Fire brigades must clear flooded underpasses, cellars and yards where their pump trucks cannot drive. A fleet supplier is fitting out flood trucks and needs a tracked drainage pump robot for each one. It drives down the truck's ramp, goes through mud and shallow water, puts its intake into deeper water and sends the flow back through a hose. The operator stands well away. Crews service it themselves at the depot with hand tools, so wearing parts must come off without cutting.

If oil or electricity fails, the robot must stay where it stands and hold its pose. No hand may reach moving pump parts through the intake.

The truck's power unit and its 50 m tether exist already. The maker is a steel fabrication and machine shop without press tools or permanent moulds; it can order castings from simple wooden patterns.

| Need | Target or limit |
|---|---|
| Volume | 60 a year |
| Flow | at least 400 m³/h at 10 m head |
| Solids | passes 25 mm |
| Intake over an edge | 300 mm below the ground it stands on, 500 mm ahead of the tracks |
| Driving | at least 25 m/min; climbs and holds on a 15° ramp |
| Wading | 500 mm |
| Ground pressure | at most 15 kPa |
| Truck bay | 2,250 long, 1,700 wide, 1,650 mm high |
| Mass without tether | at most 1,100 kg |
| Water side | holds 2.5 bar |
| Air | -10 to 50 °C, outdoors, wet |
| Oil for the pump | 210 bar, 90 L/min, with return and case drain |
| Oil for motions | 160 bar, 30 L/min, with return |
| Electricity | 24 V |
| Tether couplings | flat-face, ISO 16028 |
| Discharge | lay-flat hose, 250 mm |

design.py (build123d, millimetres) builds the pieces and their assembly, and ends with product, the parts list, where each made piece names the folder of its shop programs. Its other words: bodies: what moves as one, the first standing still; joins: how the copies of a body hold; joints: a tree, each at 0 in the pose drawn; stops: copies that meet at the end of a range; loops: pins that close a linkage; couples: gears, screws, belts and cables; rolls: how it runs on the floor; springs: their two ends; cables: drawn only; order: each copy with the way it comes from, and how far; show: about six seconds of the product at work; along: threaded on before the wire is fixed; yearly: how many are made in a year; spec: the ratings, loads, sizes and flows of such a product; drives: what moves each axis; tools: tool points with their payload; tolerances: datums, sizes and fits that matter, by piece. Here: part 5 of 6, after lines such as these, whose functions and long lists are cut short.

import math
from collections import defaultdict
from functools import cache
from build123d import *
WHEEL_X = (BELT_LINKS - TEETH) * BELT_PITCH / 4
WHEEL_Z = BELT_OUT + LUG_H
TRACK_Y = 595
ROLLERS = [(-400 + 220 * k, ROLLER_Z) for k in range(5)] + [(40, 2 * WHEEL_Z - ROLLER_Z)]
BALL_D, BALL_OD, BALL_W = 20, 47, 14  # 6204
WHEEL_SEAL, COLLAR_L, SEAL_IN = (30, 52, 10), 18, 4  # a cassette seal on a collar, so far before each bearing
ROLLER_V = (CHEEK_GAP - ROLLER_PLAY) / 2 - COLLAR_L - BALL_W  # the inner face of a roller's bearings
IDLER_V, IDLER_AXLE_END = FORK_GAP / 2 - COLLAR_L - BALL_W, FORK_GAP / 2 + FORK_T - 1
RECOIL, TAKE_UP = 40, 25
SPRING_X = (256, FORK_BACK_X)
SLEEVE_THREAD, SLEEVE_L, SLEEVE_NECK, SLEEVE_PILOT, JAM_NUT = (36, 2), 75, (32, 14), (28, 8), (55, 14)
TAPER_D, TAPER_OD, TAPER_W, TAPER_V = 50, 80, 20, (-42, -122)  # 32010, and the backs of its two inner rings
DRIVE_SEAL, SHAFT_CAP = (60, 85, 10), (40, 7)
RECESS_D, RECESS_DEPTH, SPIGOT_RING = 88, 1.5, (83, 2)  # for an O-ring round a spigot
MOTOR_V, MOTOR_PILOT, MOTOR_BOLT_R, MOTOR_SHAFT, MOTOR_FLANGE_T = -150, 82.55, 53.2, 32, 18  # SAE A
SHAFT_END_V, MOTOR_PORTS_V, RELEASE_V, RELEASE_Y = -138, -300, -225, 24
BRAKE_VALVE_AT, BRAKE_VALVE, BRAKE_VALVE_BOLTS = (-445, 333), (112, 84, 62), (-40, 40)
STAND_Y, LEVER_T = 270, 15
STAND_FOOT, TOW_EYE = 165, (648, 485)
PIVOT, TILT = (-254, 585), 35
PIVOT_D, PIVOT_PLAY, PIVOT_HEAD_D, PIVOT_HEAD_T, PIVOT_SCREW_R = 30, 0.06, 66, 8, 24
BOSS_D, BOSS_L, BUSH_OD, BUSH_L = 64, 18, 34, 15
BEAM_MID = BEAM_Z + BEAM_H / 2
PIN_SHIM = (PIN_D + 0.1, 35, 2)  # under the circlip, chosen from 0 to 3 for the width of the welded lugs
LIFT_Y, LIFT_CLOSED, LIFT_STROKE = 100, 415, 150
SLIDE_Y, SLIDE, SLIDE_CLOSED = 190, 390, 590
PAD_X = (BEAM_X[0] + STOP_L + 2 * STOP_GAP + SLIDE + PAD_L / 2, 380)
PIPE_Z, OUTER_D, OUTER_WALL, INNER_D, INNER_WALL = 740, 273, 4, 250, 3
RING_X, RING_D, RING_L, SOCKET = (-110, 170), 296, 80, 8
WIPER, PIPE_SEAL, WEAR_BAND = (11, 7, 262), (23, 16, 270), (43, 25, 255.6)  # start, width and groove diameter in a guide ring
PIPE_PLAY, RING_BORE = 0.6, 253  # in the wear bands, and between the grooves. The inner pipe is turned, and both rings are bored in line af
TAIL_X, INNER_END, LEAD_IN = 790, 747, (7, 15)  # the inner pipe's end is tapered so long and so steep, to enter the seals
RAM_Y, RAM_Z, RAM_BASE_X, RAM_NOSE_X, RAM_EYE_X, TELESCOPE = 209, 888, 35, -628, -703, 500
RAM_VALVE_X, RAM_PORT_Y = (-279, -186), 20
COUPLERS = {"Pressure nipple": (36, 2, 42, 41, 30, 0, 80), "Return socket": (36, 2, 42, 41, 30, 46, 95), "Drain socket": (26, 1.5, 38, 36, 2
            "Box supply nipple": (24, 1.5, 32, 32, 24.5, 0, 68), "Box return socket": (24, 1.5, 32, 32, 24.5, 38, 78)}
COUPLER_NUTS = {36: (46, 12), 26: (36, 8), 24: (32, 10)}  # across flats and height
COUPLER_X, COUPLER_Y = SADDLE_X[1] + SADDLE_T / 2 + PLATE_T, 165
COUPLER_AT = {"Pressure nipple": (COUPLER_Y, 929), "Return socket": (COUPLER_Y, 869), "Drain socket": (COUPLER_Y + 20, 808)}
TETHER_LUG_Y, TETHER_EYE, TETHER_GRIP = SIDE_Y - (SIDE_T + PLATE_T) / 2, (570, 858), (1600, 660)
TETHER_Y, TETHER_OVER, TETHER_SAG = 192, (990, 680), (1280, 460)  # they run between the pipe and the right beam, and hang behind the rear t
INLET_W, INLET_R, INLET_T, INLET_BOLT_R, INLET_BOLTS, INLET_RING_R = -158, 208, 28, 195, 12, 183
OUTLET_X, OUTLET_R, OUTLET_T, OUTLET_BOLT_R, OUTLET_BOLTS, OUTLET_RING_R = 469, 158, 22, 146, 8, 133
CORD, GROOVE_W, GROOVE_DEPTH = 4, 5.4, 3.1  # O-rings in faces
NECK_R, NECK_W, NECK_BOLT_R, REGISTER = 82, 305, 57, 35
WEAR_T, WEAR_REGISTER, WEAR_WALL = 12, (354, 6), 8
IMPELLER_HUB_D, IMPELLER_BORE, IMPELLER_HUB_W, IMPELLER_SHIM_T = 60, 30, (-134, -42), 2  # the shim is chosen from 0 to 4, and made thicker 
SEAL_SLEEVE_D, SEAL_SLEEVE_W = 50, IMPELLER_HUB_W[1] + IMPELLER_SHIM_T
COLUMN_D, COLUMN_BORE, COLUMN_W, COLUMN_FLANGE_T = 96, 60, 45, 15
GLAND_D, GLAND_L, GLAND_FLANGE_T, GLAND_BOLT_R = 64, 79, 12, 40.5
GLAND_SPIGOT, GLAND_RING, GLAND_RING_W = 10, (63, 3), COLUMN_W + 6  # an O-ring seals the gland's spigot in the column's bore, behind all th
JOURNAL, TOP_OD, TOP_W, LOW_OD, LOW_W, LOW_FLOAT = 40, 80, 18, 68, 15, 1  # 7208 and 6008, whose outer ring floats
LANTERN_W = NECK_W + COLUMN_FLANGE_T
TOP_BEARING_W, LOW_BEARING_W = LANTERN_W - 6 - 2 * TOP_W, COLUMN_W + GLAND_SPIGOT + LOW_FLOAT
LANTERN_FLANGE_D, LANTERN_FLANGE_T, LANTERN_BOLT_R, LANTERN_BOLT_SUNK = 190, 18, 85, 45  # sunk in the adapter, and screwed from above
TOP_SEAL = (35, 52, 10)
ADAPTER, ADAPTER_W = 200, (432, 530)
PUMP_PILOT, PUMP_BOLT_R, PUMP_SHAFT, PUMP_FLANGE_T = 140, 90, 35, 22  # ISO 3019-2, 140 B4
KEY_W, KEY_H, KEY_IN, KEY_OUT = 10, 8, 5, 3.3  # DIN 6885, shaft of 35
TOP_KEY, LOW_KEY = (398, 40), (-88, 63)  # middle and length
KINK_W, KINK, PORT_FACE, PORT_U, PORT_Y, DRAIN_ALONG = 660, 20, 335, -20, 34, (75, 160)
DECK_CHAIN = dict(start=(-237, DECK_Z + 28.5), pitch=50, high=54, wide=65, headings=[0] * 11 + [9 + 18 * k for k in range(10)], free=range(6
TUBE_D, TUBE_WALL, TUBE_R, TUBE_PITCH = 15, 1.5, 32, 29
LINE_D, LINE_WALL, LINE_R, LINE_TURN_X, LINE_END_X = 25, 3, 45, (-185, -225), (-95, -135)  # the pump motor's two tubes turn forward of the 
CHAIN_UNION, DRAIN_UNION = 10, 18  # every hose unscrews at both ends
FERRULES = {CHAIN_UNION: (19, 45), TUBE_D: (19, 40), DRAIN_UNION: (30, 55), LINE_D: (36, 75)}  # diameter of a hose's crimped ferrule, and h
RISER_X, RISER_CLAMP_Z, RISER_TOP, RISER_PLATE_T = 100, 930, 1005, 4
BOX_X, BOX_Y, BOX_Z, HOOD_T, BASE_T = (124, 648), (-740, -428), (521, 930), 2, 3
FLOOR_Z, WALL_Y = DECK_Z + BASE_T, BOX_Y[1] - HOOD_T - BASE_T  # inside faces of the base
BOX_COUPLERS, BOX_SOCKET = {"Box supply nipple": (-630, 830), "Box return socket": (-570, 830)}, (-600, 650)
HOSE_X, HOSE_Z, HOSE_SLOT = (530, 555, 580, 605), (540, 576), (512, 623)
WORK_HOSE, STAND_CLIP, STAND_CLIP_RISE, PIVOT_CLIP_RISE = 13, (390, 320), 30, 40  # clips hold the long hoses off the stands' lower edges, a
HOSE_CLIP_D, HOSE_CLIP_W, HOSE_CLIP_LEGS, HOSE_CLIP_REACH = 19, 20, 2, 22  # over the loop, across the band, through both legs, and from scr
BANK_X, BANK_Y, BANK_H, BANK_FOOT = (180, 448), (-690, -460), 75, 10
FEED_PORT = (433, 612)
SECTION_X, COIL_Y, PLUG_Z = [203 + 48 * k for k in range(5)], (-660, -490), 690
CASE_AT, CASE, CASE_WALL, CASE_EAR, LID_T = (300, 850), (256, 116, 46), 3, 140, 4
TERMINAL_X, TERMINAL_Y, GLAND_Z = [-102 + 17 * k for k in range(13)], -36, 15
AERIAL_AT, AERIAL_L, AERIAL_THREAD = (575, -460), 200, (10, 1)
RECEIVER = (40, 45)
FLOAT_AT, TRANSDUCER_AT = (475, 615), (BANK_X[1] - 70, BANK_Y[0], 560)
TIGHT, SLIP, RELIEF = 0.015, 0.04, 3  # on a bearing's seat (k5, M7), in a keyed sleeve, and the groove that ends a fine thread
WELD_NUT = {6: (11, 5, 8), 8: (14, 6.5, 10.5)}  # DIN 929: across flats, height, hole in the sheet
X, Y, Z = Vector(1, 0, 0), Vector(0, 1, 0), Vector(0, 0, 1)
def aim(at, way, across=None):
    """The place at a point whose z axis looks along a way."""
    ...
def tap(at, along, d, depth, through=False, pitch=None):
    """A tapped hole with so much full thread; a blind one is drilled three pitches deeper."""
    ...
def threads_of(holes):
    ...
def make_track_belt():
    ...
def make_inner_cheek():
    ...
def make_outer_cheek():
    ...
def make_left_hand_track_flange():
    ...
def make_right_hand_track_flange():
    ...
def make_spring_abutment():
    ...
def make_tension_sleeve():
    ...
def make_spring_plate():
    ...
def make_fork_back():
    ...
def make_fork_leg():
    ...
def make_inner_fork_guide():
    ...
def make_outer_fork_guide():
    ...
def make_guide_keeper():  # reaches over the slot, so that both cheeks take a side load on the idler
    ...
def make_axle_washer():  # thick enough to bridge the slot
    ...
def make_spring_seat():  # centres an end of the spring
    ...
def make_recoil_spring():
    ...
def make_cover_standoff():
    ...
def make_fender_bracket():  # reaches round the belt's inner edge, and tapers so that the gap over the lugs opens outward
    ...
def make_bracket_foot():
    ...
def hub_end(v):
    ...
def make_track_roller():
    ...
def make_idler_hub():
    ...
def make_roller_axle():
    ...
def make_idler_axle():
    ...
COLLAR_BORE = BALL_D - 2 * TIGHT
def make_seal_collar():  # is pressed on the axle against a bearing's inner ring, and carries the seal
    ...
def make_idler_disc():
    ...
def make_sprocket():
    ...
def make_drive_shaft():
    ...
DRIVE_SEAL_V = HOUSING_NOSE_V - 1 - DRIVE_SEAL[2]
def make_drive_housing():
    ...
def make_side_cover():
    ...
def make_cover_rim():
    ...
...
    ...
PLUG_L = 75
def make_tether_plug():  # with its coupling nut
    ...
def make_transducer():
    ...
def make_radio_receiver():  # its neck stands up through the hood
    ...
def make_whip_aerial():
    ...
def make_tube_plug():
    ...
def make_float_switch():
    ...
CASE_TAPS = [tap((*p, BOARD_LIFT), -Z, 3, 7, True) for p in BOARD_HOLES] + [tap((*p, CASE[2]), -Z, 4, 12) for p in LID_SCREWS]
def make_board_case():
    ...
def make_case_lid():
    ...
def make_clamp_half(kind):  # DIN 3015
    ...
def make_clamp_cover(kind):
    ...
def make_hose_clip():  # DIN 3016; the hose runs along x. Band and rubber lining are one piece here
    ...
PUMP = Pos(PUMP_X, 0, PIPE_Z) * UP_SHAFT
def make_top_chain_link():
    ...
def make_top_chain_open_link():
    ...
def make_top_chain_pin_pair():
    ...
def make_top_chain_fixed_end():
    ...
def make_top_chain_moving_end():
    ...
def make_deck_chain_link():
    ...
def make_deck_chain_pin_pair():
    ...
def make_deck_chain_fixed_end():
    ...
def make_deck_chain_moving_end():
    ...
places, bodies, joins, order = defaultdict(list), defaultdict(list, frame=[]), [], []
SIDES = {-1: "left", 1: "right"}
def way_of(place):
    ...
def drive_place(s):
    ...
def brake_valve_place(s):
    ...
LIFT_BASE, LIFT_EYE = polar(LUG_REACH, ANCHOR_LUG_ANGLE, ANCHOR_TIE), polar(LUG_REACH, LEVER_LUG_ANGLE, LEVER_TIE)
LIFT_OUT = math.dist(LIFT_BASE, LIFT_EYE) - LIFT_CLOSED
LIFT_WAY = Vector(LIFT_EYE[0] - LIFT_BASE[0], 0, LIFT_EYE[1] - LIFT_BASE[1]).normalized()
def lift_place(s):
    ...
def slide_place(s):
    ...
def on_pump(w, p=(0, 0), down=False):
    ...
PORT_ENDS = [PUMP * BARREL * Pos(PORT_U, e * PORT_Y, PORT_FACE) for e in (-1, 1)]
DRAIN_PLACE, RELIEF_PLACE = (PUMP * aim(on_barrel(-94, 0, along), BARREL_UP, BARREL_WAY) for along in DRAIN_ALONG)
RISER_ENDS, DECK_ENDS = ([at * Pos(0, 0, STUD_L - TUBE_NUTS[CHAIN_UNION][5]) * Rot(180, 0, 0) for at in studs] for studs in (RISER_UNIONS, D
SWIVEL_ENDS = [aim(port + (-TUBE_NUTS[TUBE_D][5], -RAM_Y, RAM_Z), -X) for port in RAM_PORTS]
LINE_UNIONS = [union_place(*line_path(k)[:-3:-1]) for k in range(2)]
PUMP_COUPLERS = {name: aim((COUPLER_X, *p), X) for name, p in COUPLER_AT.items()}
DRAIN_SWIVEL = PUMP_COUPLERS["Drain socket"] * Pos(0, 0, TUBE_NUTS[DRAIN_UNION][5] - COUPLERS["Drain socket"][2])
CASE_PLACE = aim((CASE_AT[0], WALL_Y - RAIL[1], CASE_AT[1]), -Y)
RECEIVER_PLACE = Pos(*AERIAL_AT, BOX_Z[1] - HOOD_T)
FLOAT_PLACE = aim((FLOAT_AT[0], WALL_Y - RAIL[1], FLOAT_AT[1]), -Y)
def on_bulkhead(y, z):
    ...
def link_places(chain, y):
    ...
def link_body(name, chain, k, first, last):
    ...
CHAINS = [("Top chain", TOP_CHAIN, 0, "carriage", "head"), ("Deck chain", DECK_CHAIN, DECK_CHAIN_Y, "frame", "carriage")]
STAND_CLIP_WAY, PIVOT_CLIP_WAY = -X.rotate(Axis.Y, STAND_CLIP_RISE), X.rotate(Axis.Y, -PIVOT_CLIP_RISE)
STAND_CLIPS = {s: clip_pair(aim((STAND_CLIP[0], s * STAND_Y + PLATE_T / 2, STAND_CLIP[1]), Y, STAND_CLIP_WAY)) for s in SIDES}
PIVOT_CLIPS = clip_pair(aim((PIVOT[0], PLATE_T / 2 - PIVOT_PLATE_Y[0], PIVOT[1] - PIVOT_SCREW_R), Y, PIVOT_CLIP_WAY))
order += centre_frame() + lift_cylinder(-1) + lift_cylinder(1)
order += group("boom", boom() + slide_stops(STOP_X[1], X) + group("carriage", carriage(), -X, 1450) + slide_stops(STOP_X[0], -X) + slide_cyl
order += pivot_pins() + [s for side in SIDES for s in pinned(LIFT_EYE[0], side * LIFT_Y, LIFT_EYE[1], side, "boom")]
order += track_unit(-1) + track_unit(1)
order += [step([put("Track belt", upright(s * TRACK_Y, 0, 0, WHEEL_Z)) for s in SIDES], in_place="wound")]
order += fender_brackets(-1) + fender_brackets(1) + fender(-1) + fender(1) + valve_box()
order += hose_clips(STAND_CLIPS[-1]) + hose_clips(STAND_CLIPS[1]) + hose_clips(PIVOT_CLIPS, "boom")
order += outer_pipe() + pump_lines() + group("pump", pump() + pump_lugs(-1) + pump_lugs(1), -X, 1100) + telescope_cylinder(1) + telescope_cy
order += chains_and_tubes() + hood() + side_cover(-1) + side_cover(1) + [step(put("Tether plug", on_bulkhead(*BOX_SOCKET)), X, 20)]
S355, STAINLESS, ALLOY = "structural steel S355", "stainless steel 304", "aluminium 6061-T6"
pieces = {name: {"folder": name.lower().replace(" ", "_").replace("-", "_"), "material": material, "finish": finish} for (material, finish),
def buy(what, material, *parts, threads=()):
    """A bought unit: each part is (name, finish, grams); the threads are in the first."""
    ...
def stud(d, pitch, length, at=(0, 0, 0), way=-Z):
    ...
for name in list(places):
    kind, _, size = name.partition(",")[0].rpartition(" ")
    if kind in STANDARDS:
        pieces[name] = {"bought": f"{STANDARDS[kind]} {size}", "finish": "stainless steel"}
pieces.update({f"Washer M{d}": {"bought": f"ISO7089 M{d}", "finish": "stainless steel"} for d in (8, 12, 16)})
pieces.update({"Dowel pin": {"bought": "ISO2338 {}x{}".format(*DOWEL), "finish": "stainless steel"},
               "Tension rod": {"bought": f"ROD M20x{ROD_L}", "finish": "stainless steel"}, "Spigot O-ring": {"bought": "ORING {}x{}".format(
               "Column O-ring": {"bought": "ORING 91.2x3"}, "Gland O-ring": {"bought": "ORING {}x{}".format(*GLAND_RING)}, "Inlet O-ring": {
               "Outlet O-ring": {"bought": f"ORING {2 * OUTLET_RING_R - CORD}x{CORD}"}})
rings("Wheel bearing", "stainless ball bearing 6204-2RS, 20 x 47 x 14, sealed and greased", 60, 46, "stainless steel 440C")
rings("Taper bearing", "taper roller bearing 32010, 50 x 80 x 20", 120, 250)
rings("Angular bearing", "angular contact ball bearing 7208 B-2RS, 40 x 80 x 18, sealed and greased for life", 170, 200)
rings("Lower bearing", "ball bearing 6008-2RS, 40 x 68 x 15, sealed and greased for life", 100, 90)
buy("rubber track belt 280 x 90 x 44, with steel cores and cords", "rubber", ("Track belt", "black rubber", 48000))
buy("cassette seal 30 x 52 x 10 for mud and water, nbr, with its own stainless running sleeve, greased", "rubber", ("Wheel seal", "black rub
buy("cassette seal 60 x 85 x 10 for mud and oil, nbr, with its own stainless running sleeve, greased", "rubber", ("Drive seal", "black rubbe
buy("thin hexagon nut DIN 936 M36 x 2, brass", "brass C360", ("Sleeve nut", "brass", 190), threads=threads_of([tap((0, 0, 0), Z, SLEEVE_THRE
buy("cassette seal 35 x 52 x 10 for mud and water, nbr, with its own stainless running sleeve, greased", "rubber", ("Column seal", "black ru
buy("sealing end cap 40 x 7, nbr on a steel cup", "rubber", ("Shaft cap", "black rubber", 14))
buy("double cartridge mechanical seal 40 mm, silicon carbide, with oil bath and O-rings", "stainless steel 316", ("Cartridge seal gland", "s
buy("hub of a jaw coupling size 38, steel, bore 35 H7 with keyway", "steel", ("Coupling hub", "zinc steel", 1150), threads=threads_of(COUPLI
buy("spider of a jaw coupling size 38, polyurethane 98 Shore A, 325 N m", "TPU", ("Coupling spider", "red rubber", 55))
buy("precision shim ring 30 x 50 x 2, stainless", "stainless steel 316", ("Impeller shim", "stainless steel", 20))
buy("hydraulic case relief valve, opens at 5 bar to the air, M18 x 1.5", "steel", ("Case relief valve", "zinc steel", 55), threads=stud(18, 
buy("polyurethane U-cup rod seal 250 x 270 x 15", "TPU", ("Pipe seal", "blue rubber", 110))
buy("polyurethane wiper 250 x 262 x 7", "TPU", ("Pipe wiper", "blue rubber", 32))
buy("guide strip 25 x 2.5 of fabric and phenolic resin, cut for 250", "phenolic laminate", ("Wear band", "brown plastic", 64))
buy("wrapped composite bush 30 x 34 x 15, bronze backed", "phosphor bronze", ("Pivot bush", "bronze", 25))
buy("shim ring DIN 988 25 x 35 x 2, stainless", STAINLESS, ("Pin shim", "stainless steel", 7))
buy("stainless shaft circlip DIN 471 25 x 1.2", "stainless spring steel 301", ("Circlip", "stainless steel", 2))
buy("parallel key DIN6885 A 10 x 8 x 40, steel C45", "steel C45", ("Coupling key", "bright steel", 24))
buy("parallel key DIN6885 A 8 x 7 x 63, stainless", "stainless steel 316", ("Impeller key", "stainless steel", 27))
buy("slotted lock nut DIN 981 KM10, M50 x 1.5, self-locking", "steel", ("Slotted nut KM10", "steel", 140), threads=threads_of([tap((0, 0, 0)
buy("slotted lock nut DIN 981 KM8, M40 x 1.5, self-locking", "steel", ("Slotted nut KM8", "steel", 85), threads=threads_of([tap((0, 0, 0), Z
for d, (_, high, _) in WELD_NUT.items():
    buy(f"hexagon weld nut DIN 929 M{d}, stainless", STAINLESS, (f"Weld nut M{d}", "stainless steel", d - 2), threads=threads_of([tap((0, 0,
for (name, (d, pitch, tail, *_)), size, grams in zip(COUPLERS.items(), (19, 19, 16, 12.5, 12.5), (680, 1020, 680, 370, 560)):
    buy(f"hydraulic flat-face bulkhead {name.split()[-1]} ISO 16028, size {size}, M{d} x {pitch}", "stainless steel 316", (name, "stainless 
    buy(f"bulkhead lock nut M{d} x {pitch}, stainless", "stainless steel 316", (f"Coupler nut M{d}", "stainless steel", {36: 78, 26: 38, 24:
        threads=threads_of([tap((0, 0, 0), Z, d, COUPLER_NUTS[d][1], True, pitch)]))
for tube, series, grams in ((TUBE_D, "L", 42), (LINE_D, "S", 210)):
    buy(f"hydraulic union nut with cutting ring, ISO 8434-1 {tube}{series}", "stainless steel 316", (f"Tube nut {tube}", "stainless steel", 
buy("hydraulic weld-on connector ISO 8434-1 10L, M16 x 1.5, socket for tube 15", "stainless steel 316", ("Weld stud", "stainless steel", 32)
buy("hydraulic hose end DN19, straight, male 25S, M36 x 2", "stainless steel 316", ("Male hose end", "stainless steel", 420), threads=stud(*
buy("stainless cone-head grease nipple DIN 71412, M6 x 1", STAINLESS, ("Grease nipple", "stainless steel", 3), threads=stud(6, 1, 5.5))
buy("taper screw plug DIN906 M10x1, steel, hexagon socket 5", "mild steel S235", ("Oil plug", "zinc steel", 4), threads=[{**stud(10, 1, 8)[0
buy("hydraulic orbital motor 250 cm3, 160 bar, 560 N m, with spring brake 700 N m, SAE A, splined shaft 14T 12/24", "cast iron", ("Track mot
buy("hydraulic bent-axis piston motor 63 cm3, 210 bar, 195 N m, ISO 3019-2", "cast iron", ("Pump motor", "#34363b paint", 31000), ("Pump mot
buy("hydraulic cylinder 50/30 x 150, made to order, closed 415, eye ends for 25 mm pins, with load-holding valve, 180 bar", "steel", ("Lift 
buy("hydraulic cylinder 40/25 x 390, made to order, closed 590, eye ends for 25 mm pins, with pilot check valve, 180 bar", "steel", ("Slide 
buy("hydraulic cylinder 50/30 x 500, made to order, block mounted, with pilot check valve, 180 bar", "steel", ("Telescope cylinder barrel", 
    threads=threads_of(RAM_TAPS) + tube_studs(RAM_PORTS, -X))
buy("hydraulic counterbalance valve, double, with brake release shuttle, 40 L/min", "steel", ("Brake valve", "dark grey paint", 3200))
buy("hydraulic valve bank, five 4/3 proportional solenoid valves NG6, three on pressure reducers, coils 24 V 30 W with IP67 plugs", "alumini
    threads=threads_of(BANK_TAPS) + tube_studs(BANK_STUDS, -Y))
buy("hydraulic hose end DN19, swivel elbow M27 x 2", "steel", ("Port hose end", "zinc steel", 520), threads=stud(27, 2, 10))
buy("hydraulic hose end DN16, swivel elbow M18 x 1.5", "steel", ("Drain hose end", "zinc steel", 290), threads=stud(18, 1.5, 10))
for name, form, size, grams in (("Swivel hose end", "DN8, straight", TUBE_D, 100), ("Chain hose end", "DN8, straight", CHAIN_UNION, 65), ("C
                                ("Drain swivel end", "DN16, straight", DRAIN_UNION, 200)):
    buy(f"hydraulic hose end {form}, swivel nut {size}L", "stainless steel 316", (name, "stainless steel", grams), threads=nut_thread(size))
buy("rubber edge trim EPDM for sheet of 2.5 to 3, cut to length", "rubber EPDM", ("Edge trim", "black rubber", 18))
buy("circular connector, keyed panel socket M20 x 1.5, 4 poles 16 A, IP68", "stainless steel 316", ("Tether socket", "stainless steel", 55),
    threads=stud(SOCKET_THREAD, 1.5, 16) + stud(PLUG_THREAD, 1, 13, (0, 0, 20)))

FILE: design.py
buy("circular connector, keyed cable plug with coupling nut and cable clamp, 4 poles 16 A, IP68", "stainless steel 316", ("Tether plug", "stainless steel", 95),
    threads=threads_of([tap((0, 0, 9), Z, PLUG_THREAD, 11, True, 1)]))
buy("pressure transducer 250 bar, 0.5 to 4.5 V, M14 x 1.5", "stainless steel 316", ("Pressure transducer", "stainless steel", 60), threads=stud(14, 1.5, 10))
buy("radio receiver 433 MHz with RS-485, 24 V 1 W, IP67, panel neck M10 x 1 with seal, M12 plug", "PA6", ("Radio receiver", "black plastic", 70), threads=stud(*AERIAL_THREAD, HOOD_T + 8, way=Z))
buy("whip aerial 433 MHz, quarter wave, screw base M10 x 1", "PA6", ("Whip aerial", "black plastic", 14), threads=threads_of([tap((0, 0, 0), Z, AERIAL_THREAD[0], 10, True, AERIAL_THREAD[1])]))
buy("float switch, reed contact, on a bracket", "PP", ("Float switch", "white plastic", 25))
buy("die-cast enclosure IP67 256 x 116 x 50, with lid seal, vent and 13 cable glands", "aluminium A380", ("Board case", "grey paint", 620), threads=threads_of(CASE_TAPS))
buy("lid of die-cast enclosure IP67 256 x 116 x 50", "aluminium A380", ("Board case lid", "grey paint", 310))
buy("twin tube clamp half DIN 3015-3, 15 mm", "PP", ("Tube clamp half", "#1f7a5a plastic", 18))
buy("twin tube clamp half, heavy series, 25 mm on 60 centres", "PP", ("Line clamp half", "#1f7a5a plastic", 48))
buy("cover plate for twin tube clamp, heavy series", "stainless steel 304", ("Line clamp cover", "stainless steel", 125))
buy("rubber-lined P-clip DIN 3016, 13 mm, band 20 wide, stainless, M8", STAINLESS, ("Hose clip", "stainless steel", 18))
buy("ribbed plug for tube 70 x 5", "LDPE", ("Tube plug", "black plastic", 14))
buy("cover plate for twin tube clamp DIN 3015-3", "stainless steel 304", ("Tube clamp cover", "stainless steel", 38))
buy("drag chain 56 x 112, pitch 80, 15 links, with end brackets", "PA6-GF30", ("Top chain link", "black plastic", 215), ("Top chain open link", "black plastic", 175),
    ("Top chain pin pair", "#e8b020 plastic", 18), ("Top chain fixed end", "black plastic", 80), ("Top chain moving end", "black plastic", 90))
buy("drag chain 40 x 54, pitch 50, 21 links, with end brackets", "PA6-GF30", ("Deck chain link", "black plastic", 52), ("Deck chain pin pair", "#e8dcb0 plastic", 4),
    ("Deck chain fixed end", "black plastic", 26), ("Deck chain moving end", "black plastic", 26))
for name in ("Track motor shaft", "Pump motor shaft"):
    pieces[name]["material"] = "case-hardening steel 16MnCr5"
for name in ("Track belt", "Circlip", "Wear band", "Tube plug", "Edge trim"):
    pieces[name]["flexible"] = True

# ================================================================ hoses and cables
# Oil: the tether brings 210 bar, 90 L/min with return and case drain to the three couplers on the carriage (pump motor; its valve,
# and the check valve that lets it run down, are on the power unit), and 160 bar, 30 L/min with its return to the two couplers of
# the valve box (tracks, lift, slide, telescope). Two wire strops take its pull, one from the carriage and one from the left boom stand
# 24 V rail: from the truck at 27.6 V, through the stop relay and 50 m of cable (2 x 1.5 mm2 and an RS-485 pair) to the keyed socket and on to
# J13 of the valve driver board, 6.5 A at most, fuse 10 A; five coils at once still get 21 V. The stop buttons on the remote and on the power unit cut
# this rail and unload the oil: the spools centre, the track brakes close, the cylinders lock and the pump runs down.
# 5 V rail: from the board's converter, 0.1 A, for controller, bus and transducer.
# Coils, 24 V 1.25 A each, pulsed to set the speed, on the low-side drivers Q1 to Q10 and terminals J1 to J10, one two-core cable each:
# left track forward and back, right track forward and back, lift up and down, slide out and in, telescope out and in.
# Pressure transducer: J11 to an analogue input. Float switch: J12 to a digital input. The brakes are released by oil.
# The remote's receiver takes 24 V and the RS-485 pair from the back of the socket; its lead is unplugged as the hood comes off
cables = []


def lay(d, *stations, finish="black rubber"):
    """A hose or cable through stations (body, point, direction)."""
    cables.append({"d": d, "finish": finish, "through": [[body, Vector(at), Vector(way).normalized()] for body, at, way in stations]})


def at_port(body, place, at, way):
    return body, (place * Pos(*at)).position, way_of(place * aim(at, way))


def backward(station):
    return station[0], station[1], -Vector(station[2])


def through_chain(name, chain, y, first, last, lane, links):
    spots = link_places(chain, y)
    return [at_port(link_body(name, chain, k, first, last), spots[k], (chain["pitch"] / 2, lane, 0), X) for k in links]


def through_clip(body, place, way, lead=0):
    """A hose runs straight through its clip, and for a lead before it."""
    middle = (place * Pos(0, -HOSE_CLIP_REACH, HOSE_CLIP_D / 2)).position
    return [(body, middle + way * along, way) for along in (-HOSE_CLIP_W / 2 - lead, HOSE_CLIP_W / 2)]


def hose_end(place, points):
    corner, way, run = points
    return backward(at_port("head", place, corner + way * run, way))


def tether(d, start, y, z):
    """The first metres of a line that trails from the valve box to the power unit."""
    lay(d, start, ("frame", (1150, y, z), (1, 0, -0.3)), ("frame", (1900, y, z / 2), (1, 0, -0.5)), ("frame", (2700, y, d / 2), X))


# pump motor: pressure and return, from the two tubes through the top chain, in compact spiral hose DN19, 350 bar, least radius 120 outside the chain
for union, lane in zip(LINE_UNIONS, (PORT_Y, -PORT_Y)):
    lay(28, at_port("carriage", union, (0, 0, FERRULES[LINE_D][1]), Z), *through_chain(*CHAINS[0], lane, range(13)), hose_end(PORT_ENDS[lane > 0], PORT_END))
# Its case drain is textile-braid hose, EN 854 2TE, DN16, least radius 90, and DN19 along the tether. At 1.8 L/min of VG46, 50 m take 0.6 bar at 20 C and 1.2 at 10 C;
# in frost the power unit has HV32 oil. The relief valve stays shut unless the drain is left uncoupled.
low, turn = COUPLER_AT["Drain socket"][1] - 3, -100
lay(24, at_port("carriage", DRAIN_SWIVEL, *ferrule_end(DRAIN_UNION)), ("carriage", (250, COUPLER_Y, low), -X), ("carriage", (turn, COUPLER_Y, low), -X),
    ("carriage", (turn - 96, 85, 859), (0, -5, 3)), ("carriage", (turn, 0, 904), X), ("carriage", (15, 0, 922), (1, 0, 0.15)),
    *through_chain(*CHAINS[0], 0, range(13)), ("head", (120, 0, 1395), (-1, 0, 0.4)), ("head", (-50, 0, 1449), (-1, 0, 0.05)), hose_end(DRAIN_PLACE, DRAIN_END))
# From the couplers, the tether's three hoses hang in a slack bight to their grip
for (name, at), d, lane in zip(PUMP_COUPLERS.items(), (28, 28, 27), (-30, 0, 30)):
    (x, z), y = TETHER_GRIP, TETHER_Y + lane
    lay(d, at_port("carriage", at, (0, 0, COUPLERS[name][-1]), Z), ("carriage", (TETHER_OVER[0], y, TETHER_OVER[1] - lane / 2), (1, 0, -1.2)), ("carriage", (TETHER_SAG[0], y, TETHER_SAG[1] + lane / 2), X),
        ("carriage", (x, y, z), (1, 0, 0.15)), ("frame", (2200, y, 330), (1, 0, -0.8)), ("frame", (2700, y, d / 2), X))
lay(8, ("carriage", (TETHER_EYE[0], TETHER_LUG_Y, TETHER_EYE[1]), Y), ("carriage", (TETHER_EYE[0] + 50, TETHER_LUG_Y + 30, TETHER_EYE[1] - 10), (1, -0.15, -0.2)),
    ("carriage", (TETHER_GRIP[0], TETHER_Y, TETHER_GRIP[1]), (1, 0, -0.3)), finish="stainless steel")
lay(20, at_port("head", PUMP, *FLUSH_PORTS[0]), ("head", (-110, 10, 1030), (1, 0.4, -0.1)), ("head", (-50, 110, 1030), (0, 1, 0.1)), ("head", (-150, 215, 1050), (-1, 0.2, 0.3)),
    backward(at_port("head", PUMP, *FLUSH_PORTS[1])))  # flushes the motor's bearings

# valve box: oil supply and return
FEED_R = 135  # hose DN12, EN 857 2SC
for name, (y, z) in BOX_COUPLERS.items():
    lay(22, at_port("frame", on_bulkhead(y, z), (0, 0, -COUPLERS[name][2]), -Z), ("frame", (FEED_PORT[0] + FEED_R, y, z), -X), ("frame", (FEED_PORT[0], y, z - FEED_R), -Z),
        ("frame", (FEED_PORT[0], y, FEED_PORT[1]), -Z))
    tether(22, at_port("frame", on_bulkhead(y, z), (0, 0, COUPLERS[name][-1]), Z), y + 330, 660)
lay(6, ("frame", (TOW_EYE[0], -STAND_Y, TOW_EYE[1]), -Y), ("frame", (TOW_EYE[0] + 50, -STAND_Y - 30, TOW_EYE[1]), X), ("frame", (1900, -STAND_Y, 330), (1, 0, -0.1)),
    finish="stainless steel")  # the strop of the box's lines, with a mesh grip round them


def from_bank(k, j):
    """Work hose j of section k: out of the box, and down through the deck."""
    x, y, z = HOSE_X[k], WORK_PORT_Y[k], HOSE_Z[j]
    return [("frame", (BANK_X[1] + 12, y, z), X), ("frame", (x, BOX_Y[1] - 5, z), Y), ("frame", (x, DROP_Y[j], DROP_Z), -Z)]


DROP_Z, WORK_HOSE_R, CROSSING_Z = 498, 75, (365, 381)  # the right track's hoses cross the robot under the skirts and stands
DROP_Y = [BOX_Y[1] - 5 + z - DROP_Z for z in HOSE_Z]

for j, e in enumerate((-1, 1)):
    low = 400 + 11 * e
    for k, s in enumerate(SIDES):  # tracks: to the brake valve, and from there to the motor
        stations, valve, lane = from_bank(k, j), brake_valve_place(s), -s * DROP_Y[j]
        if s > 0:
            x, z = HOSE_X[k], CROSSING_Z[j]
            stations += [("frame", (x, DROP_Y[j], z + WORK_HOSE_R), -Z), ("frame", (x, DROP_Y[j] + WORK_HOSE_R, z), Y), ("frame", (x, -150, z), Y),
                         ("frame", (520, 170, low - 140), Y), *through_clip("frame", STAND_CLIPS[s][j], STAND_CLIP_WAY, lead=25), ("frame", (250, 305, low - 40), (-1, 0.2, 0.1))]
        else:
            stations.append(("frame", (430, lane, low - 20), -X))
        lay(WORK_HOSE, *stations, ("frame", (-120, lane, low - 20), -X), at_port("frame", valve, (s * (BRAKE_VALVE[0] / 2 + 24), -e * 22, 40), -s * X))
        motor = at_port("frame", drive_place(s), (62, s * e * 26, MOTOR_PORTS_V), -X)
        lay(WORK_HOSE, at_port("frame", valve, (-s * (BRAKE_VALVE[0] / 2 + 24), -e * 22, 40), -s * X), ("frame", (-585, s * 410, BRAKE_VALVE_AT[1] - e * 22), (0, -s, 0)),
            ("frame", (-560 - e * 10, s * 325, 285 - e * 24), (0, -0.8 * s, -1)), motor)
    # lift: to the left cylinder's valve, and on to the right one
    port = lambda s, face: at_port(f"{SIDES[s]} lift barrel", lift_place(s), (sum(LIFT_VALVE_X) / 2 + 18 * e, face * 24, 56), Y)
    lay(WORK_HOSE, *from_bank(2, j), ("frame", (HOSE_X[2], -275, low - 65), Y), ("frame", (470, -205 + 12 * e, low - 60), -X), ("frame", (290 + 18 * e, -205, low + 10), (-0.7, 0, 0.7)), port(-1, -1))
    lay(WORK_HOSE, port(-1, 1), port(1, -1))
    # slide: up beside the boom's pivot to the left cylinder's valve, and under the pipe to the right one
    port = lambda s, face: at_port("boom", slide_place(s), (sum(SLIDE_VALVE_X) / 2 - 18 * e, face * 24, 48), Y)
    lay(WORK_HOSE, *from_bank(3, j), ("frame", (HOSE_X[3], DROP_Y[j], low - 110 + WORK_HOSE_R), -Z), ("frame", (540, DROP_Y[j] + WORK_HOSE_R, low - 130), (-1, 1, 0)),
        *through_clip("frame", STAND_CLIPS[-1][j], STAND_CLIP_WAY), ("frame", (260, -245, low - 45), -X), ("frame", (-160, -240, 335 + 9 * e), -X),
        *through_clip("boom", PIVOT_CLIPS[j], PIVOT_CLIP_WAY), ("boom", (-150 + 20 * e, -238, 603 - 9 * e), X), ("boom", (50 - 20 * e, -271 + 5 * e, 603 - 9 * e), X), port(-1, -1))
    lay(WORK_HOSE, port(-1, 1), ("boom", (port(1, 1)[1].X, 0, 550), Y), port(1, -1))
    # telescope: from the deck tubes through the deck chain to the risers, and from the left cylinder's valve to the right one
    lay(12, at_port("frame", DECK_ENDS[j], *ferrule_end(CHAIN_UNION, True)), *through_chain(*CHAINS[1], e * TUBE_PITCH / 2, range(1, len(DECK_CHAIN["headings"]))),
        backward(at_port("carriage", RISER_ENDS[j], *ferrule_end(CHAIN_UNION))))
    lay(12, at_port("carriage", SWIVEL_ENDS[j], *ferrule_end(TUBE_D)), ("carriage", (-65 - e * RAM_PORT_Y, -110, RISER_TOP - 10), Y),
        ("carriage", (sum(RAM_VALVE_X) / 2 - 22 * e, RAM_Y - 30, RAM_Z + 71), Y))
for s in SIDES:  # the line that releases each track's brake
    lay(9, at_port("frame", brake_valve_place(s), (0, 0, BRAKE_VALVE[2] + 12), Z), ("frame", (-440, s * 385, 280), -Z), ("frame", (-520, s * 375, 205 - s * 10), -X),
        at_port("frame", drive_place(s), (56, RELEASE_Y, RELEASE_V), -X))


def from_terminal(k):
    return [at_port("frame", CASE_PLACE, (TERMINAL_X[k], y, GLAND_Z), -Y) for y in (TERMINAL_Y - 3, -CASE[1] / 2 - 18)]


for k in range(10):  # the coils
    x, y = SECTION_X[k // 2], COIL_Y[k % 2]
    over = [("frame", (x, (y + WALL_Y) / 2, PLUG_Z + 45), -Y)] if y == COIL_Y[0] else []
    lay(5, *from_terminal(k), *over, ("frame", (x, y, PLUG_Z), -Z))
lay(5, *from_terminal(10), ("frame", (TRANSDUCER_AT[0], -600, PLUG_Z + 70), -Y), ("frame", (TRANSDUCER_AT[0], -729, 660), -Z), ("frame", (TRANSDUCER_AT[0], -730, 578), -Z),
    ("frame", (TRANSDUCER_AT[0], TRANSDUCER_AT[1] - 22, TRANSDUCER_AT[2]), Y))
lay(5, *from_terminal(11), ("frame", (430, -460, 715), X), at_port("frame", FLOAT_PLACE, (0, 24, 22), -Y))
lay(9, *from_terminal(12), ("frame", (520, -530, 690), (1, -0.5, -0.4)), at_port("frame", on_bulkhead(*BOX_SOCKET), (0, 0, -16), Z))
lay(5, at_port("frame", RECEIVER_PLACE, (0, 0, -RECEIVER[1] - 20), -Z), ("frame", (560, -470, 700), (-0.3, -0.2, -1)), ("frame", (520, -545, 625), -Y), at_port("frame", on_bulkhead(*BOX_SOCKET), (0, 0, -16), Z))
tether(9, at_port("frame", on_bulkhead(*BOX_SOCKET), (0, 0, PLUG_L), Z), -335, 620)


def hinge(name, on, moves, at, axis, **more):
    return {"name": name, "type": "hinge", "on": on, "moves": moves, "at": at, "axis": axis, **more}


def slide(name, on, moves, at, axis, travel, **more):
    return {"name": name, "type": "slide", "on": on, "moves": moves, "at": at, "axis": axis, "range": travel, **more}


# The three may stand anywhere in their ranges at once. On a level floor, the intake's foot lands at full tilt after 140 mm of travel.
joints = [hinge("lift", "frame", "boom", (PIVOT[0], 0, PIVOT[1]), -Y, range=[0, TILT], after={"slide": 0}),
          slide("slide", "boom", "carriage", (PAD_X[0], 0, BEAM_MID), -X, [0, SLIDE], after={"lift": 0}),
          slide("telescope", "carriage", "head", (RING_X[0], 0, PIPE_Z), -X, [0, TELESCOPE]),
          hinge("pump", "head", "rotor", on_pump(TOP_BEARING_W).position, SHAFT_WAY)]
loops, couples, springs, drives = [], [], [], []
for k, (s, side) in enumerate(SIDES.items(), 1):
    y = s * TRACK_Y
    joints += [hinge(f"{side} track", "frame", f"{side} sprocket", (-WHEEL_X, y, WHEEL_Z), -Y),
               slide(f"{side} recoil", "frame", f"{side} fork", (WHEEL_X, y, WHEEL_Z), -X, [0, RECOIL]),
               hinge(f"{side} idler", f"{side} fork", f"{side} idler", (WHEEL_X, y, WHEEL_Z), -Y),
               *[hinge(f"{side} roller {n}", "frame", f"{side} roller {n}", (x, y, z), -Y) for n, (x, z) in enumerate(ROLLERS, 1)],
               hinge(f"{side} lift swing", "frame", f"{side} lift barrel", (LIFT_BASE[0], s * LIFT_Y, LIFT_BASE[1]), Y),
               slide(f"{side} lift stroke", f"{side} lift barrel", f"{side} lift rod", (LIFT_EYE[0], s * LIFT_Y, LIFT_EYE[1]), LIFT_WAY, [-LIFT_OUT, LIFT_STROKE - LIFT_OUT])]
    loops.append({"between": [f"{side} lift rod", "boom"], "at": (LIFT_EYE[0], s * LIFT_Y, LIFT_EYE[1]), "axis": Y})
    couples.append({"follows": f"{side} idler", "drive": f"{side} track", "between": [f"Idler disc-{k}", f"Sprocket-{k}"], "belt": f"Track belt-{k}"})  # it turns the rollers too
    springs.append({"copy": f"Recoil spring-{k}", "from": ["frame", (SPRING_X[0], y, WHEEL_Z)], "to": [f"{side} fork", (SPRING_X[1], y, WHEEL_Z)]})
    drives.append({"joint": f"{side} track", "by": [f"Track motor-{k}", f"Track motor shaft-{k}"], "rated": 450, "peak": 560, "speed": 155, "brake": True})
for name, chain, y, first, last in CHAINS:  # every link can turn, one way only and up to its own stops; the end links stand fast here
    spots = link_places(chain, y)
    for k in chain["free"]:
        joints.append(hinge(f"{name.lower()} pivot {k}", link_body(name, chain, k - 1, first, last), link_body(name, chain, k, first, last), spots[k].position, -Y))
    loops.append({"between": [link_body(name, chain, k, first, last), last], "at": spots[k + 1].position, "axis": Y})
# Each of the next three has two cylinders on one valve, and the ratings are those of the pair; a lock valve is its brake
# The reducers are set to 70 bar for the lift, 100 for the slide and 60 for the telescope. Rated is the least that the pair gives, peak the most.
drives += [{"joint": "lift", "by": ["Lift cylinder barrel-1", "Lift cylinder rod-1"], "rated": 2500, "peak": 7000, "speed": 5, "brake": True},
           {"joint": "slide", "by": ["Slide cylinder barrel-1", "Slide cylinder rod-1"], "rated": 15000, "peak": 25000, "speed": 50, "brake": True},
           {"joint": "telescope", "by": ["Telescope cylinder barrel-1", "Telescope cylinder rod-1"], "rated": 15000, "peak": 23500, "speed": 50, "brake": True},
           {"joint": "pump", "by": ["Pump motor-1", "Pump motor shaft-1"], "rated": 190, "peak": 195, "speed": 8400, "brake": False}]


def wheel_seats(v):
    return [(BALL_OD - TIGHT, s * (v + BALL_W / 2), "JS7") for s in SIDES] + [(WHEEL_SEAL[1], s * (hub_end(v) - 5), "H8") for s in SIDES]


SEATS = {"Track roller": wheel_seats(ROLLER_V), "Idler hub": wheel_seats(IDLER_V),  # diameter, z and tolerance of each face that fits
         "Roller axle": [(BALL_D, s * (ROLLER_V + BALL_W / 2), "h6") for s in SIDES], "Idler axle": [(BALL_D, s * (IDLER_V + BALL_W / 2), "h6") for s in SIDES],
         "Seal collar": [(COLLAR_BORE, COLLAR_L / 2, "JS7"), (WHEEL_SEAL[0], COLLAR_L / 2, "h8")],
         "Drive housing": [(TAPER_OD - 2 * TIGHT, v - s * TAPER_W / 2, "JS7") for v, s in zip(TAPER_V, (1, -1))] + [(MOTOR_PILOT + 0.05, MOTOR_V + 6, "H8"), (DRIVE_SEAL[1], DRIVE_SEAL_V + 5, "H8")],
         "Drive shaft": [(TAPER_D + TIGHT, sum(TAPER_V) / 2, "js5"), (DRIVE_SEAL[0], DRIVE_SEAL_V + 5, "h8")],
         "Bearing column": [(TOP_OD, TOP_BEARING_W + TOP_W, "H7"), (LOW_OD, LOW_BEARING_W + LOW_W / 2, "H7"), (COLUMN_D - 0.06, NECK_W - 10, "h7")],
         "Pump casing": [(COLUMN_D, NECK_W - 10, "H8"), (WEAR_REGISTER[0], INLET_W + 4, "H8")],
         "Pump shaft": [(JOURNAL + TIGHT, w, "js5") for w in (LOW_BEARING_W + LOW_W / 2, TOP_BEARING_W + TOP_W)] + [(PUMP_SHAFT - SLIP, TOP_KEY[0], "js6"), (IMPELLER_BORE - 0.03, LOW_KEY[0], "js7")],
         "Impeller": [(IMPELLER_BORE, LOW_KEY[0], "H7")],
         "Lantern": [(TOP_OD - 0.06, LANTERN_W - 3, "h7"), (LANTERN_FLANGE_D - 0.06, LANTERN_TOP_W - 9, "h7"), (TOP_SEAL[1], FLOOR_W - 5, "H8")],
         "Motor adapter": [(LANTERN_FLANGE_D, LANTERN_TOP_W - 9, "H7"), (PUMP_PILOT, ADAPTER_W[1] - 12, "H7")],
         "Wear plate": [(WEAR_REGISTER[0] - 0.1, INLET_W + 3, "h8")], "Diffuser": [(GLAND_D + 0.1, NAVE_FLOOR_W + 6, "H8")],
         "Inner pipe": [(INNER_D, (INNER_END - INNER_START) / 2, "h9")],
         **{name: [(d, z + wide / 2, "H9") for z, wide, d in grooves] for name, grooves in RING_GROOVES.items()}}
tolerances = {name: {"general": "ISO 2768-mK", "features": [{"at": (d / 2 * math.cos(2), d / 2 * math.sin(2), z), "size": size, "ra": 0.8 if size[-1] in "56" or size == "JS7" else 1.6}
                                                            for d, z, size in seats]} for name, seats in SEATS.items()}
tolerances["Inner pipe"]["features"][0]["ra"] = 0.4  # polished, for the seals
tolerances["together"] = [["Pump casing", "Pump lug"]]

if __name__ == "__main__":
    assembly = Compound(children=[
        *[at * make_tie_tube() for at in places["Tie tube"]],  # Tie tube
        *[at * make_cylinder_lug() for at in places["Cylinder lug"]],  # Cylinder lug
        *[at * make_boom_stand() for at in places["Boom stand"]],  # Boom stand
        *[at * make_pivot_boss() for at in places["Pivot boss"]],  # Pivot boss
        *[at * make_cross_tube() for at in places["Cross tube"]],  # Cross tube
        *[at * make_cross_flange() for at in places["Cross flange"]],  # Cross flange
        *[at * make_ring(PIVOT_D, BUSH_OD, BUSH_L) for at in places["Pivot bush"]],  # Pivot bush
        *[at * make_tube_plug() for at in places["Tube plug"]],  # Tube plug
        *[at * make_lift_barrel() for at in places["Lift cylinder barrel"]],  # Lift cylinder barrel
        *[at * make_lift_rod() for at in places["Lift cylinder rod"]],  # Lift cylinder rod
        *[at * make_cylinder_pin() for at in places["Cylinder pin"]],  # Cylinder pin
        *[at * make_ring(*PIN_SHIM) for at in places["Pin shim"]],  # Pin shim
        *[at * make_circlip() for at in places["Circlip"]],  # Circlip
        *[at * make_grease_nipple() for at in places["Grease nipple"]],  # Grease nipple
        *[at * make_left_beam() for at in places["Left beam"]],  # Left beam
        *[at * make_lift_lever() for at in places["Lift lever"]],  # Lift lever
        *[at * make_rear_hanger() for at in places["Rear hanger"]],  # Rear hanger
        *[at * make_pivot_plate() for at in places["Pivot plate"]],  # Pivot plate
        *[at * make_right_beam() for at in places["Right beam"]],  # Right beam
        *[at * make_slide_stop() for at in places["Slide stop"]],  # Slide stop
        *[at * make_pipe_saddle() for at in places["Pipe saddle"]],  # Pipe saddle
        *[at * make_carriage_side() for at in places["Carriage side"]],  # Carriage side
        *[at * make_slide_lug() for at in places["Slide lug"]],  # Slide lug
        *[at * make_coupler_plate() for at in places["Coupler plate"]],  # Coupler plate
        *[at * make_tether_lug() for at in places["Tether lug"]],  # Tether lug
        *[at * make_chain_arm() for at in places["Chain arm"]],  # Chain arm
        *[at * make_tube_bracket() for at in places["Tube bracket"]],  # Tube bracket
        *[at * make_pad_shim() for at in places["Pad shim"]],  # Pad shim
        *[at * make_slide_pad() for at in places["Slide pad"]],  # Slide pad
        *[at * make_pad_cap() for at in places["Pad cap"]],  # Pad cap
        *[at * make_cap_shim() for at in places["Cap shim"]],  # Cap shim
        *[at * make_pad_sleeve() for at in places["Pad sleeve"]],  # Pad sleeve
        *[at * make_slide_barrel() for at in places["Slide cylinder barrel"]],  # Slide cylinder barrel
        *[at * make_slide_rod() for at in places["Slide cylinder rod"]],  # Slide cylinder rod
        *[at * make_pivot_pin() for at in places["Pivot pin"]],  # Pivot pin
        *[at * make_inner_cheek() for at in places["Inner cheek"]],  # Inner cheek
        *[at * make_outer_cheek() for at in places["Outer cheek"]],  # Outer cheek
        *[at * make_left_hand_track_flange() for at in places["Left-hand track flange"]],  # Left-hand track flange
        *[at * make_right_hand_track_flange() for at in places["Right-hand track flange"]],  # Right-hand track flange
        *[at * make_spring_abutment() for at in places["Spring abutment"]],  # Spring abutment
        *[at * make_fender_bracket() for at in places["Fender bracket"]],  # Fender bracket
        *[at * make_bracket_foot() for at in places["Bracket foot"]],  # Bracket foot
        *[at * make_cover_standoff() for at in places["Cover standoff"]],  # Cover standoff
        *[at * make_spring_seat() for at in places["Spring seat"]],  # Spring seat
        *[at * make_spring_plate() for at in places["Spring plate"]],  # Spring plate
        *[at * make_tension_sleeve() for at in places["Tension sleeve"]],  # Tension sleeve
        *[at * make_plain_nut(SLEEVE_THREAD[0], *JAM_NUT) for at in places["Sleeve nut"]],  # Sleeve nut
        *[at * make_drive_housing() for at in places["Drive housing"]],  # Drive housing
        *[at * make_drive_shaft() for at in places["Drive shaft"]],  # Drive shaft
        *[at * make_cassette_seal(*DRIVE_SEAL) for at in places["Drive seal"]],  # Drive seal
        *[at * make_shaft_cap() for at in places["Shaft cap"]],  # Shaft cap
        *[at * make_taper_cup() for at in places["Taper bearing outer ring"]],  # Taper bearing outer ring
        *[at * make_taper_cone() for at in places["Taper bearing inner ring"]],  # Taper bearing inner ring
        *[at * make_slotted_nut(TAPER_D, 70, 11) for at in places["Slotted nut KM10"]],  # Slotted nut KM10
        *[at * make_oil_plug() for at in places["Oil plug"]],  # Oil plug
        *[at * make_sprocket() for at in places["Sprocket"]],  # Sprocket
        *[at * make_o_ring(*SPIGOT_RING) for at in places["Spigot O-ring"]],  # Spigot O-ring
        *[at * make_track_motor() for at in places["Track motor"]],  # Track motor
        *[at * make_track_motor_shaft() for at in places["Track motor shaft"]],  # Track motor shaft
        *[at * make_brake_valve() for at in places["Brake valve"]],  # Brake valve
        *[at * make_fork_back() for at in places["Fork back"]],  # Fork back
        *[at * make_fork_leg() for at in places["Fork leg"]],  # Fork leg
        *[at * make_tension_rod() for at in places["Tension rod"]],  # Tension rod
        *[at * make_recoil_spring() for at in places["Recoil spring"]],  # Recoil spring
        *[at * make_idler_hub() for at in places["Idler hub"]],  # Idler hub
        *[at * make_idler_disc() for at in places["Idler disc"]],  # Idler disc
        *[at * make_idler_axle() for at in places["Idler axle"]],  # Idler axle
        *[at * make_ring(29.2, BALL_OD, BALL_W) for at in places["Wheel bearing outer ring"]],  # Wheel bearing outer ring
        *[at * make_ring(BALL_D, 28.6, BALL_W) for at in places["Wheel bearing inner ring"]],  # Wheel bearing inner ring
        *[at * make_seal_collar() for at in places["Seal collar"]],  # Seal collar
        *[at * make_cassette_seal(*WHEEL_SEAL) for at in places["Wheel seal"]],  # Wheel seal
        *[at * make_inner_fork_guide() for at in places["Inner fork guide"]],  # Inner fork guide
        *[at * make_outer_fork_guide() for at in places["Outer fork guide"]],  # Outer fork guide
        *[at * make_guide_keeper() for at in places["Guide keeper"]],  # Guide keeper
        *[at * make_track_roller() for at in places["Track roller"]],  # Track roller
        *[at * make_roller_axle() for at in places["Roller axle"]],  # Roller axle
        *[at * make_axle_washer() for at in places["Axle washer"]],  # Axle washer
        *[at * make_track_belt() for at in places["Track belt"]],  # Track belt
        *[at * make_left_fender_deck() for at in places["Left fender deck"]],  # Left fender deck
        *[at * make_fender_skirt() for at in places["Fender skirt"]],  # Fender skirt
        *[at * make_plain_nut(8, *WELD_NUT[8]) for at in places["Weld nut M8"]],  # Weld nut M8
        *[at * make_plain_nut(6, *WELD_NUT[6]) for at in places["Weld nut M6"]],  # Weld nut M6
        *[at * make_edge_trim() for at in places["Edge trim"]],  # Edge trim
        *[at * make_right_fender_deck() for at in places["Right fender deck"]],  # Right fender deck
        *[at * make_box_base() for at in places["Box base"]],  # Box base
        *[at * make_tether_bulkhead() for at in places["Tether bulkhead"]],  # Tether bulkhead
        *[at * make_mounting_rail() for at in places["Mounting rail"]],  # Mounting rail
        *[at * make_valve_bank() for at in places["Valve bank"]],  # Valve bank
        *[at * make_transducer() for at in places["Pressure transducer"]],  # Pressure transducer
        *[at * make_coupler("Box supply nipple") for at in places["Box supply nipple"]],  # Box supply nipple
        *[at * make_coupler("Box return socket") for at in places["Box return socket"]],  # Box return socket
        *[at * make_coupler("Pressure nipple") for at in places["Pressure nipple"]],  # Pressure nipple
        *[at * make_coupler("Return socket") for at in places["Return socket"]],  # Return socket
        *[at * make_coupler("Drain socket") for at in places["Drain socket"]],  # Drain socket
        *[at * make_tether_socket() for at in places["Tether socket"]],  # Tether socket
        *[at * make_tether_plug() for at in places["Tether plug"]],  # Tether plug
        *[at * make_plain_nut(26, *COUPLER_NUTS[26]) for at in places["Coupler nut M26"]],  # Coupler nut M26
        *[at * make_plain_nut(24, *COUPLER_NUTS[24]) for at in places["Coupler nut M24"]],  # Coupler nut M24
        *[at * make_plain_nut(36, *COUPLER_NUTS[36]) for at in places["Coupler nut M36"]],  # Coupler nut M36
        *[at * make_board_case() for at in places["Board case"]],  # Board case
        *[at * make_valve_driver_board() for at in places["Valve driver board"]],  # Valve driver board
        *[at * make_case_lid() for at in places["Board case lid"]],  # Board case lid
        *[at * make_float_switch() for at in places["Float switch"]],  # Float switch
        *[at * make_radio_receiver() for at in places["Radio receiver"]],  # Radio receiver
        *[at * make_whip_aerial() for at in places["Whip aerial"]],  # Whip aerial
        *[at * make_guide_ring() for at in places["Guide ring"]],  # Guide ring
        *[at * make_rear_guide_ring() for at in places["Rear guide ring"]],  # Rear guide ring
        *[at * make_front_outer_pipe() for at in places["Front outer pipe"]],  # Front outer pipe
        *[at * make_rear_outer_pipe() for at in places["Rear outer pipe"]],  # Rear outer pipe
        *[at * make_hose_tail() for at in places["Hose tail"]],  # Hose tail
        *[at * make_ring(INNER_D + PIPE_PLAY, WEAR_BAND[2], WEAR_BAND[1] - 0.4) for at in places["Wear band"]],  # Wear band
        *[at * make_pipe_seal() for at in places["Pipe seal"]],  # Pipe seal
        *[at * make_pipe_wiper() for at in places["Pipe wiper"]],  # Pipe wiper
        *[at * make_saddle_cap() for at in places["Saddle cap"]],  # Saddle cap
        *[at * make_pump_casing() for at in places["Pump casing"]],  # Pump casing
        *[at * make_bearing_column() for at in places["Bearing column"]],  # Bearing column
        *[at * make_pump_shaft() for at in places["Pump shaft"]],  # Pump shaft
        *[at * make_seal_sleeve() for at in places["Cartridge seal sleeve"]],  # Cartridge seal sleeve
        *[at * make_ball_outer(TOP_OD, TOP_W) for at in places["Angular bearing outer ring"]],  # Angular bearing outer ring
        *[at * make_ball_inner(TOP_OD, TOP_W) for at in places["Angular bearing inner ring"]],  # Angular bearing inner ring
        *[at * make_slotted_nut(JOURNAL, 58, 9) for at in places["Slotted nut KM8"]],  # Slotted nut KM8
        *[at * make_ball_outer(LOW_OD, LOW_W) for at in places["Lower bearing outer ring"]],  # Lower bearing outer ring
        *[at * make_ball_inner(LOW_OD, LOW_W) for at in places["Lower bearing inner ring"]],  # Lower bearing inner ring
        *[at * make_seal_gland() for at in places["Cartridge seal gland"]],  # Cartridge seal gland
        *[at * make_o_ring(COLUMN_RING_D, 3) for at in places["Column O-ring"]],  # Column O-ring
        *[at * make_o_ring(*GLAND_RING) for at in places["Gland O-ring"]],  # Gland O-ring
        *[at * make_lantern() for at in places["Lantern"]],  # Lantern
        *[at * make_cassette_seal(*TOP_SEAL) for at in places["Column seal"]],  # Column seal
        *[at * make_key(KEY_W, KEY_H, TOP_KEY[1]) for at in places["Coupling key"]],  # Coupling key
        *[at * make_coupling_hub() for at in places["Coupling hub"]],  # Coupling hub
        *[at * make_coupling_spider() for at in places["Coupling spider"]],  # Coupling spider
        *[at * make_motor_adapter() for at in places["Motor adapter"]],  # Motor adapter
        *[at * make_pump_motor() for at in places["Pump motor"]],  # Pump motor
        *[at * make_pump_motor_shaft() for at in places["Pump motor shaft"]],  # Pump motor shaft
        *[at * make_hose_end(27, 25, 36, False) for at in places["Port hose end"]],  # Port hose end
        *[at * make_hose_end(18, DRAIN_UNION, FERRULES[DRAIN_UNION][0], True) for at in places["Drain hose end"]],  # Drain hose end
        *[at * make_case_relief() for at in places["Case relief valve"]],  # Case relief valve
        *[at * make_diffuser() for at in places["Diffuser"]],  # Diffuser
        *[at * make_ring(IMPELLER_BORE + 0.1, SEAL_SLEEVE_D, IMPELLER_SHIM_T) for at in places["Impeller shim"]],  # Impeller shim
        *[at * make_key(LOW_KEY_W, LOW_KEY_H, LOW_KEY[1]) for at in places["Impeller key"]],  # Impeller key
        *[at * make_impeller() for at in places["Impeller"]],  # Impeller
        *[at * make_impeller_washer() for at in places["Impeller washer"]],  # Impeller washer
        *[at * make_o_ring(2 * INLET_RING_R - CORD, CORD) for at in places["Inlet O-ring"]],  # Inlet O-ring
        *[at * make_wear_plate() for at in places["Wear plate"]],  # Wear plate
        *[at * make_intake_bell() for at in places["Intake bell"]],  # Intake bell
        *[at * make_strainer_grid() for at in places["Strainer grid"]],  # Strainer grid
        *[at * make_strainer_foot() for at in places["Strainer foot"]],  # Strainer foot
        *[at * make_strainer_spacer() for at in places["Strainer spacer"]],  # Strainer spacer
        *[at * make_inner_pipe() for at in places["Inner pipe"]],  # Inner pipe
        *[at * make_pipe_flange() for at in places["Pipe flange"]],  # Pipe flange
        *[at * make_o_ring(2 * OUTLET_RING_R - CORD, CORD) for at in places["Outlet O-ring"]],  # Outlet O-ring
        *[at * make_pump_lug() for at in places["Pump lug"]],  # Pump lug
        *[at * make_inner_pump_lug() for at in places["Inner pump lug"]],  # Inner pump lug
        *[at * make_dowel() for at in places["Dowel pin"]],  # Dowel pin
        *[at * make_lug_spacer() for at in places["Lug spacer"]],  # Lug spacer
        *[at * make_telescope_barrel() for at in places["Telescope cylinder barrel"]],  # Telescope cylinder barrel
        *[at * make_telescope_rod() for at in places["Telescope cylinder rod"]],  # Telescope cylinder rod
        *[at * make_swivel_end(TUBE_D) for at in places["Swivel hose end"]],  # Swivel hose end
        *[at * make_riser_plate() for at in places["Riser plate"]],  # Riser plate
        *[at * make_front_riser_tube() for at in places["Front riser tube"]],  # Front riser tube
        *[at * make_pressure_tube() for at in places["Pressure tube"]],  # Pressure tube
        *[at * make_return_tube() for at in places["Return tube"]],  # Return tube
        *[at * make_weld_stud() for at in places["Weld stud"]],  # Weld stud
        *[at * make_swivel_end(CHAIN_UNION) for at in places["Chain hose end"]],  # Chain hose end
        *[at * make_swivel_end(CHAIN_UNION, True) for at in places["Chain hose elbow"]],  # Chain hose elbow
        *[at * make_swivel_end(DRAIN_UNION) for at in places["Drain swivel end"]],  # Drain swivel end
        *[at * make_male_hose_end() for at in places["Male hose end"]],  # Male hose end
        *[at * make_tube_nut(TUBE_D) for at in places["Tube nut 15"]],  # Tube nut 15

        *[at * make_tube_nut(LINE_D) for at in places["Tube nut 25"]],  # Tube nut 25
        *[at * make_rear_riser_tube() for at in places["Rear riser tube"]],  # Rear riser tube
        *[at * make_clamp_half("Tube clamp") for at in places["Tube clamp half"]],  # Tube clamp half
        *[at * make_clamp_half("Line clamp") for at in places["Line clamp half"]],  # Line clamp half
        *[at * make_clamp_cover("Tube clamp") for at in places["Tube clamp cover"]],  # Tube clamp cover
        *[at * make_clamp_cover("Line clamp") for at in places["Line clamp cover"]],  # Line clamp cover
        *[at * make_hose_clip() for at in places["Hose clip"]],  # Hose clip
        *[at * make_deck_chain_fixed_end() for at in places["Deck chain fixed end"]],  # Deck chain fixed end
        *[at * make_deck_chain_moving_end() for at in places["Deck chain moving end"]],  # Deck chain moving end
        *[at * make_deck_chain_pin_pair() for at in places["Deck chain pin pair"]],  # Deck chain pin pair
        *[at * make_deck_chain_link() for at in places["Deck chain link"]],  # Deck chain link
        *[at * make_top_chain_fixed_end() for at in places["Top chain fixed end"]],  # Top chain fixed end
        *[at * make_top_chain_moving_end() for at in places["Top chain moving end"]],  # Top chain moving end
        *[at * make_top_chain_pin_pair() for at in places["Top chain pin pair"]],  # Top chain pin pair
        *[at * make_top_chain_link() for at in places["Top chain link"]],  # Top chain link
        *[at * make_top_chain_open_link() for at in places["Top chain open link"]],  # Top chain open link
        *[at * make_inner_deck_tube() for at in places["Inner deck tube"]],  # Inner deck tube
        *[at * make_outer_deck_tube() for at in places["Outer deck tube"]],  # Outer deck tube
        *[at * make_hood() for at in places["Hood"]],  # Hood
        *[at * make_hood_outer_side() for at in places["Hood outer side"]],  # Hood outer side
        *[at * make_hood_inner_side() for at in places["Hood inner side"]],  # Hood inner side
        *[at * make_side_cover() for at in places["Side cover"]],  # Side cover
        *[at * make_cover_rim() for at in places["Cover rim"]],  # Cover rim
        *[at * make_nut(12) for at in places["Lock nut M12"]],  # Lock nut M12
        *[at * make_nut(20) for at in places["Lock nut M20"]],  # Lock nut M20
        *[at * make_nut(8) for at in places["Lock nut M8"]],  # Lock nut M8
        *[at * make_screw("ISO4017", 10, 25) for at in places["Hex screw M10x25, thread lock"]],  # Hex screw M10x25, thread lock
        *[at * make_screw("ISO4017", 10, 30) for at in places["Hex screw M10x30, thread lock"]],  # Hex screw M10x30, thread lock
        *[at * make_screw("ISO4017", 10, 35) for at in places["Hex screw M10x35, thread lock"]],  # Hex screw M10x35, thread lock
        *[at * make_screw("ISO4017", 10, 40) for at in places["Hex screw M10x40, thread lock"]],  # Hex screw M10x40, thread lock
        *[at * make_screw("ISO4017", 12, 25) for at in places["Hex screw M12x25, thread lock"]],  # Hex screw M12x25, thread lock
        *[at * make_screw("ISO4017", 12, 35) for at in places["Hex screw M12x35, thread lock"]],  # Hex screw M12x35, thread lock
        *[at * make_screw("ISO4017", 12, 45) for at in places["Hex screw M12x45, thread lock"]],  # Hex screw M12x45, thread lock
        *[at * make_screw("ISO4017", 16, 30) for at in places["Hex screw M16x30, thread lock"]],  # Hex screw M16x30, thread lock
        *[at * make_screw("ISO4017", 16, 35) for at in places["Hex screw M16x35, thread lock"]],  # Hex screw M16x35, thread lock
        *[at * make_screw("ISO4017", 8, 55) for at in places["Hex screw M8x55, thread lock"]],  # Hex screw M8x55, thread lock
        *[at * make_screw("ISO4017", 8, 60) for at in places["Hex screw M8x60"]],  # Hex screw M8x60
        *[at * make_screw("ISO4026", 8, 16) for at in places["Set screw M8x16, thread lock"]],  # Set screw M8x16, thread lock
        *[at * make_screw("ISO4762", 10, 25) for at in places["Cap screw M10x25, thread lock"]],  # Cap screw M10x25, thread lock
        *[at * make_screw("ISO4762", 10, 50) for at in places["Cap screw M10x50, thread lock"]],  # Cap screw M10x50, thread lock
        *[at * make_screw("ISO4762", 12, 30) for at in places["Cap screw M12x30, thread lock"]],  # Cap screw M12x30, thread lock
        *[at * make_screw("ISO4762", 12, 35) for at in places["Cap screw M12x35, thread lock"]],  # Cap screw M12x35, thread lock
        *[at * make_screw("ISO4762", 12, 60) for at in places["Cap screw M12x60"]],  # Cap screw M12x60
        *[at * make_screw("ISO4762", 3, 8) for at in places["Cap screw M3x8, thread lock"]],  # Cap screw M3x8, thread lock
        *[at * make_screw("ISO4762", 4, 12) for at in places["Cap screw M4x12"]],  # Cap screw M4x12
        *[at * make_screw("ISO4762", 5, 12) for at in places["Cap screw M5x12, thread lock"]],  # Cap screw M5x12, thread lock
        *[at * make_screw("ISO4762", 6, 22) for at in places["Cap screw M6x22"]],  # Cap screw M6x22
        *[at * make_screw("ISO4762", 6, 25) for at in places["Cap screw M6x25"]],  # Cap screw M6x25
        *[at * make_screw("ISO4762", 6, 35) for at in places["Cap screw M6x35, thread lock"]],  # Cap screw M6x35, thread lock
        *[at * make_screw("ISO4762", 8, 12) for at in places["Cap screw M8x12, thread lock"]],  # Cap screw M8x12, thread lock
        *[at * make_screw("ISO4762", 8, 130) for at in places["Cap screw M8x130, thread lock"]],  # Cap screw M8x130, thread lock
        *[at * make_screw("ISO4762", 8, 16) for at in places["Cap screw M8x16, thread lock"]],  # Cap screw M8x16, thread lock
        *[at * make_screw("ISO4762", 8, 25) for at in places["Cap screw M8x25, thread lock"]],  # Cap screw M8x25, thread lock
        *[at * make_screw("ISO4762", 8, 50) for at in places["Cap screw M8x50, thread lock"]],  # Cap screw M8x50, thread lock
        *[at * make_screw("ISO4762", 8, 70) for at in places["Cap screw M8x70, thread lock"]],  # Cap screw M8x70, thread lock
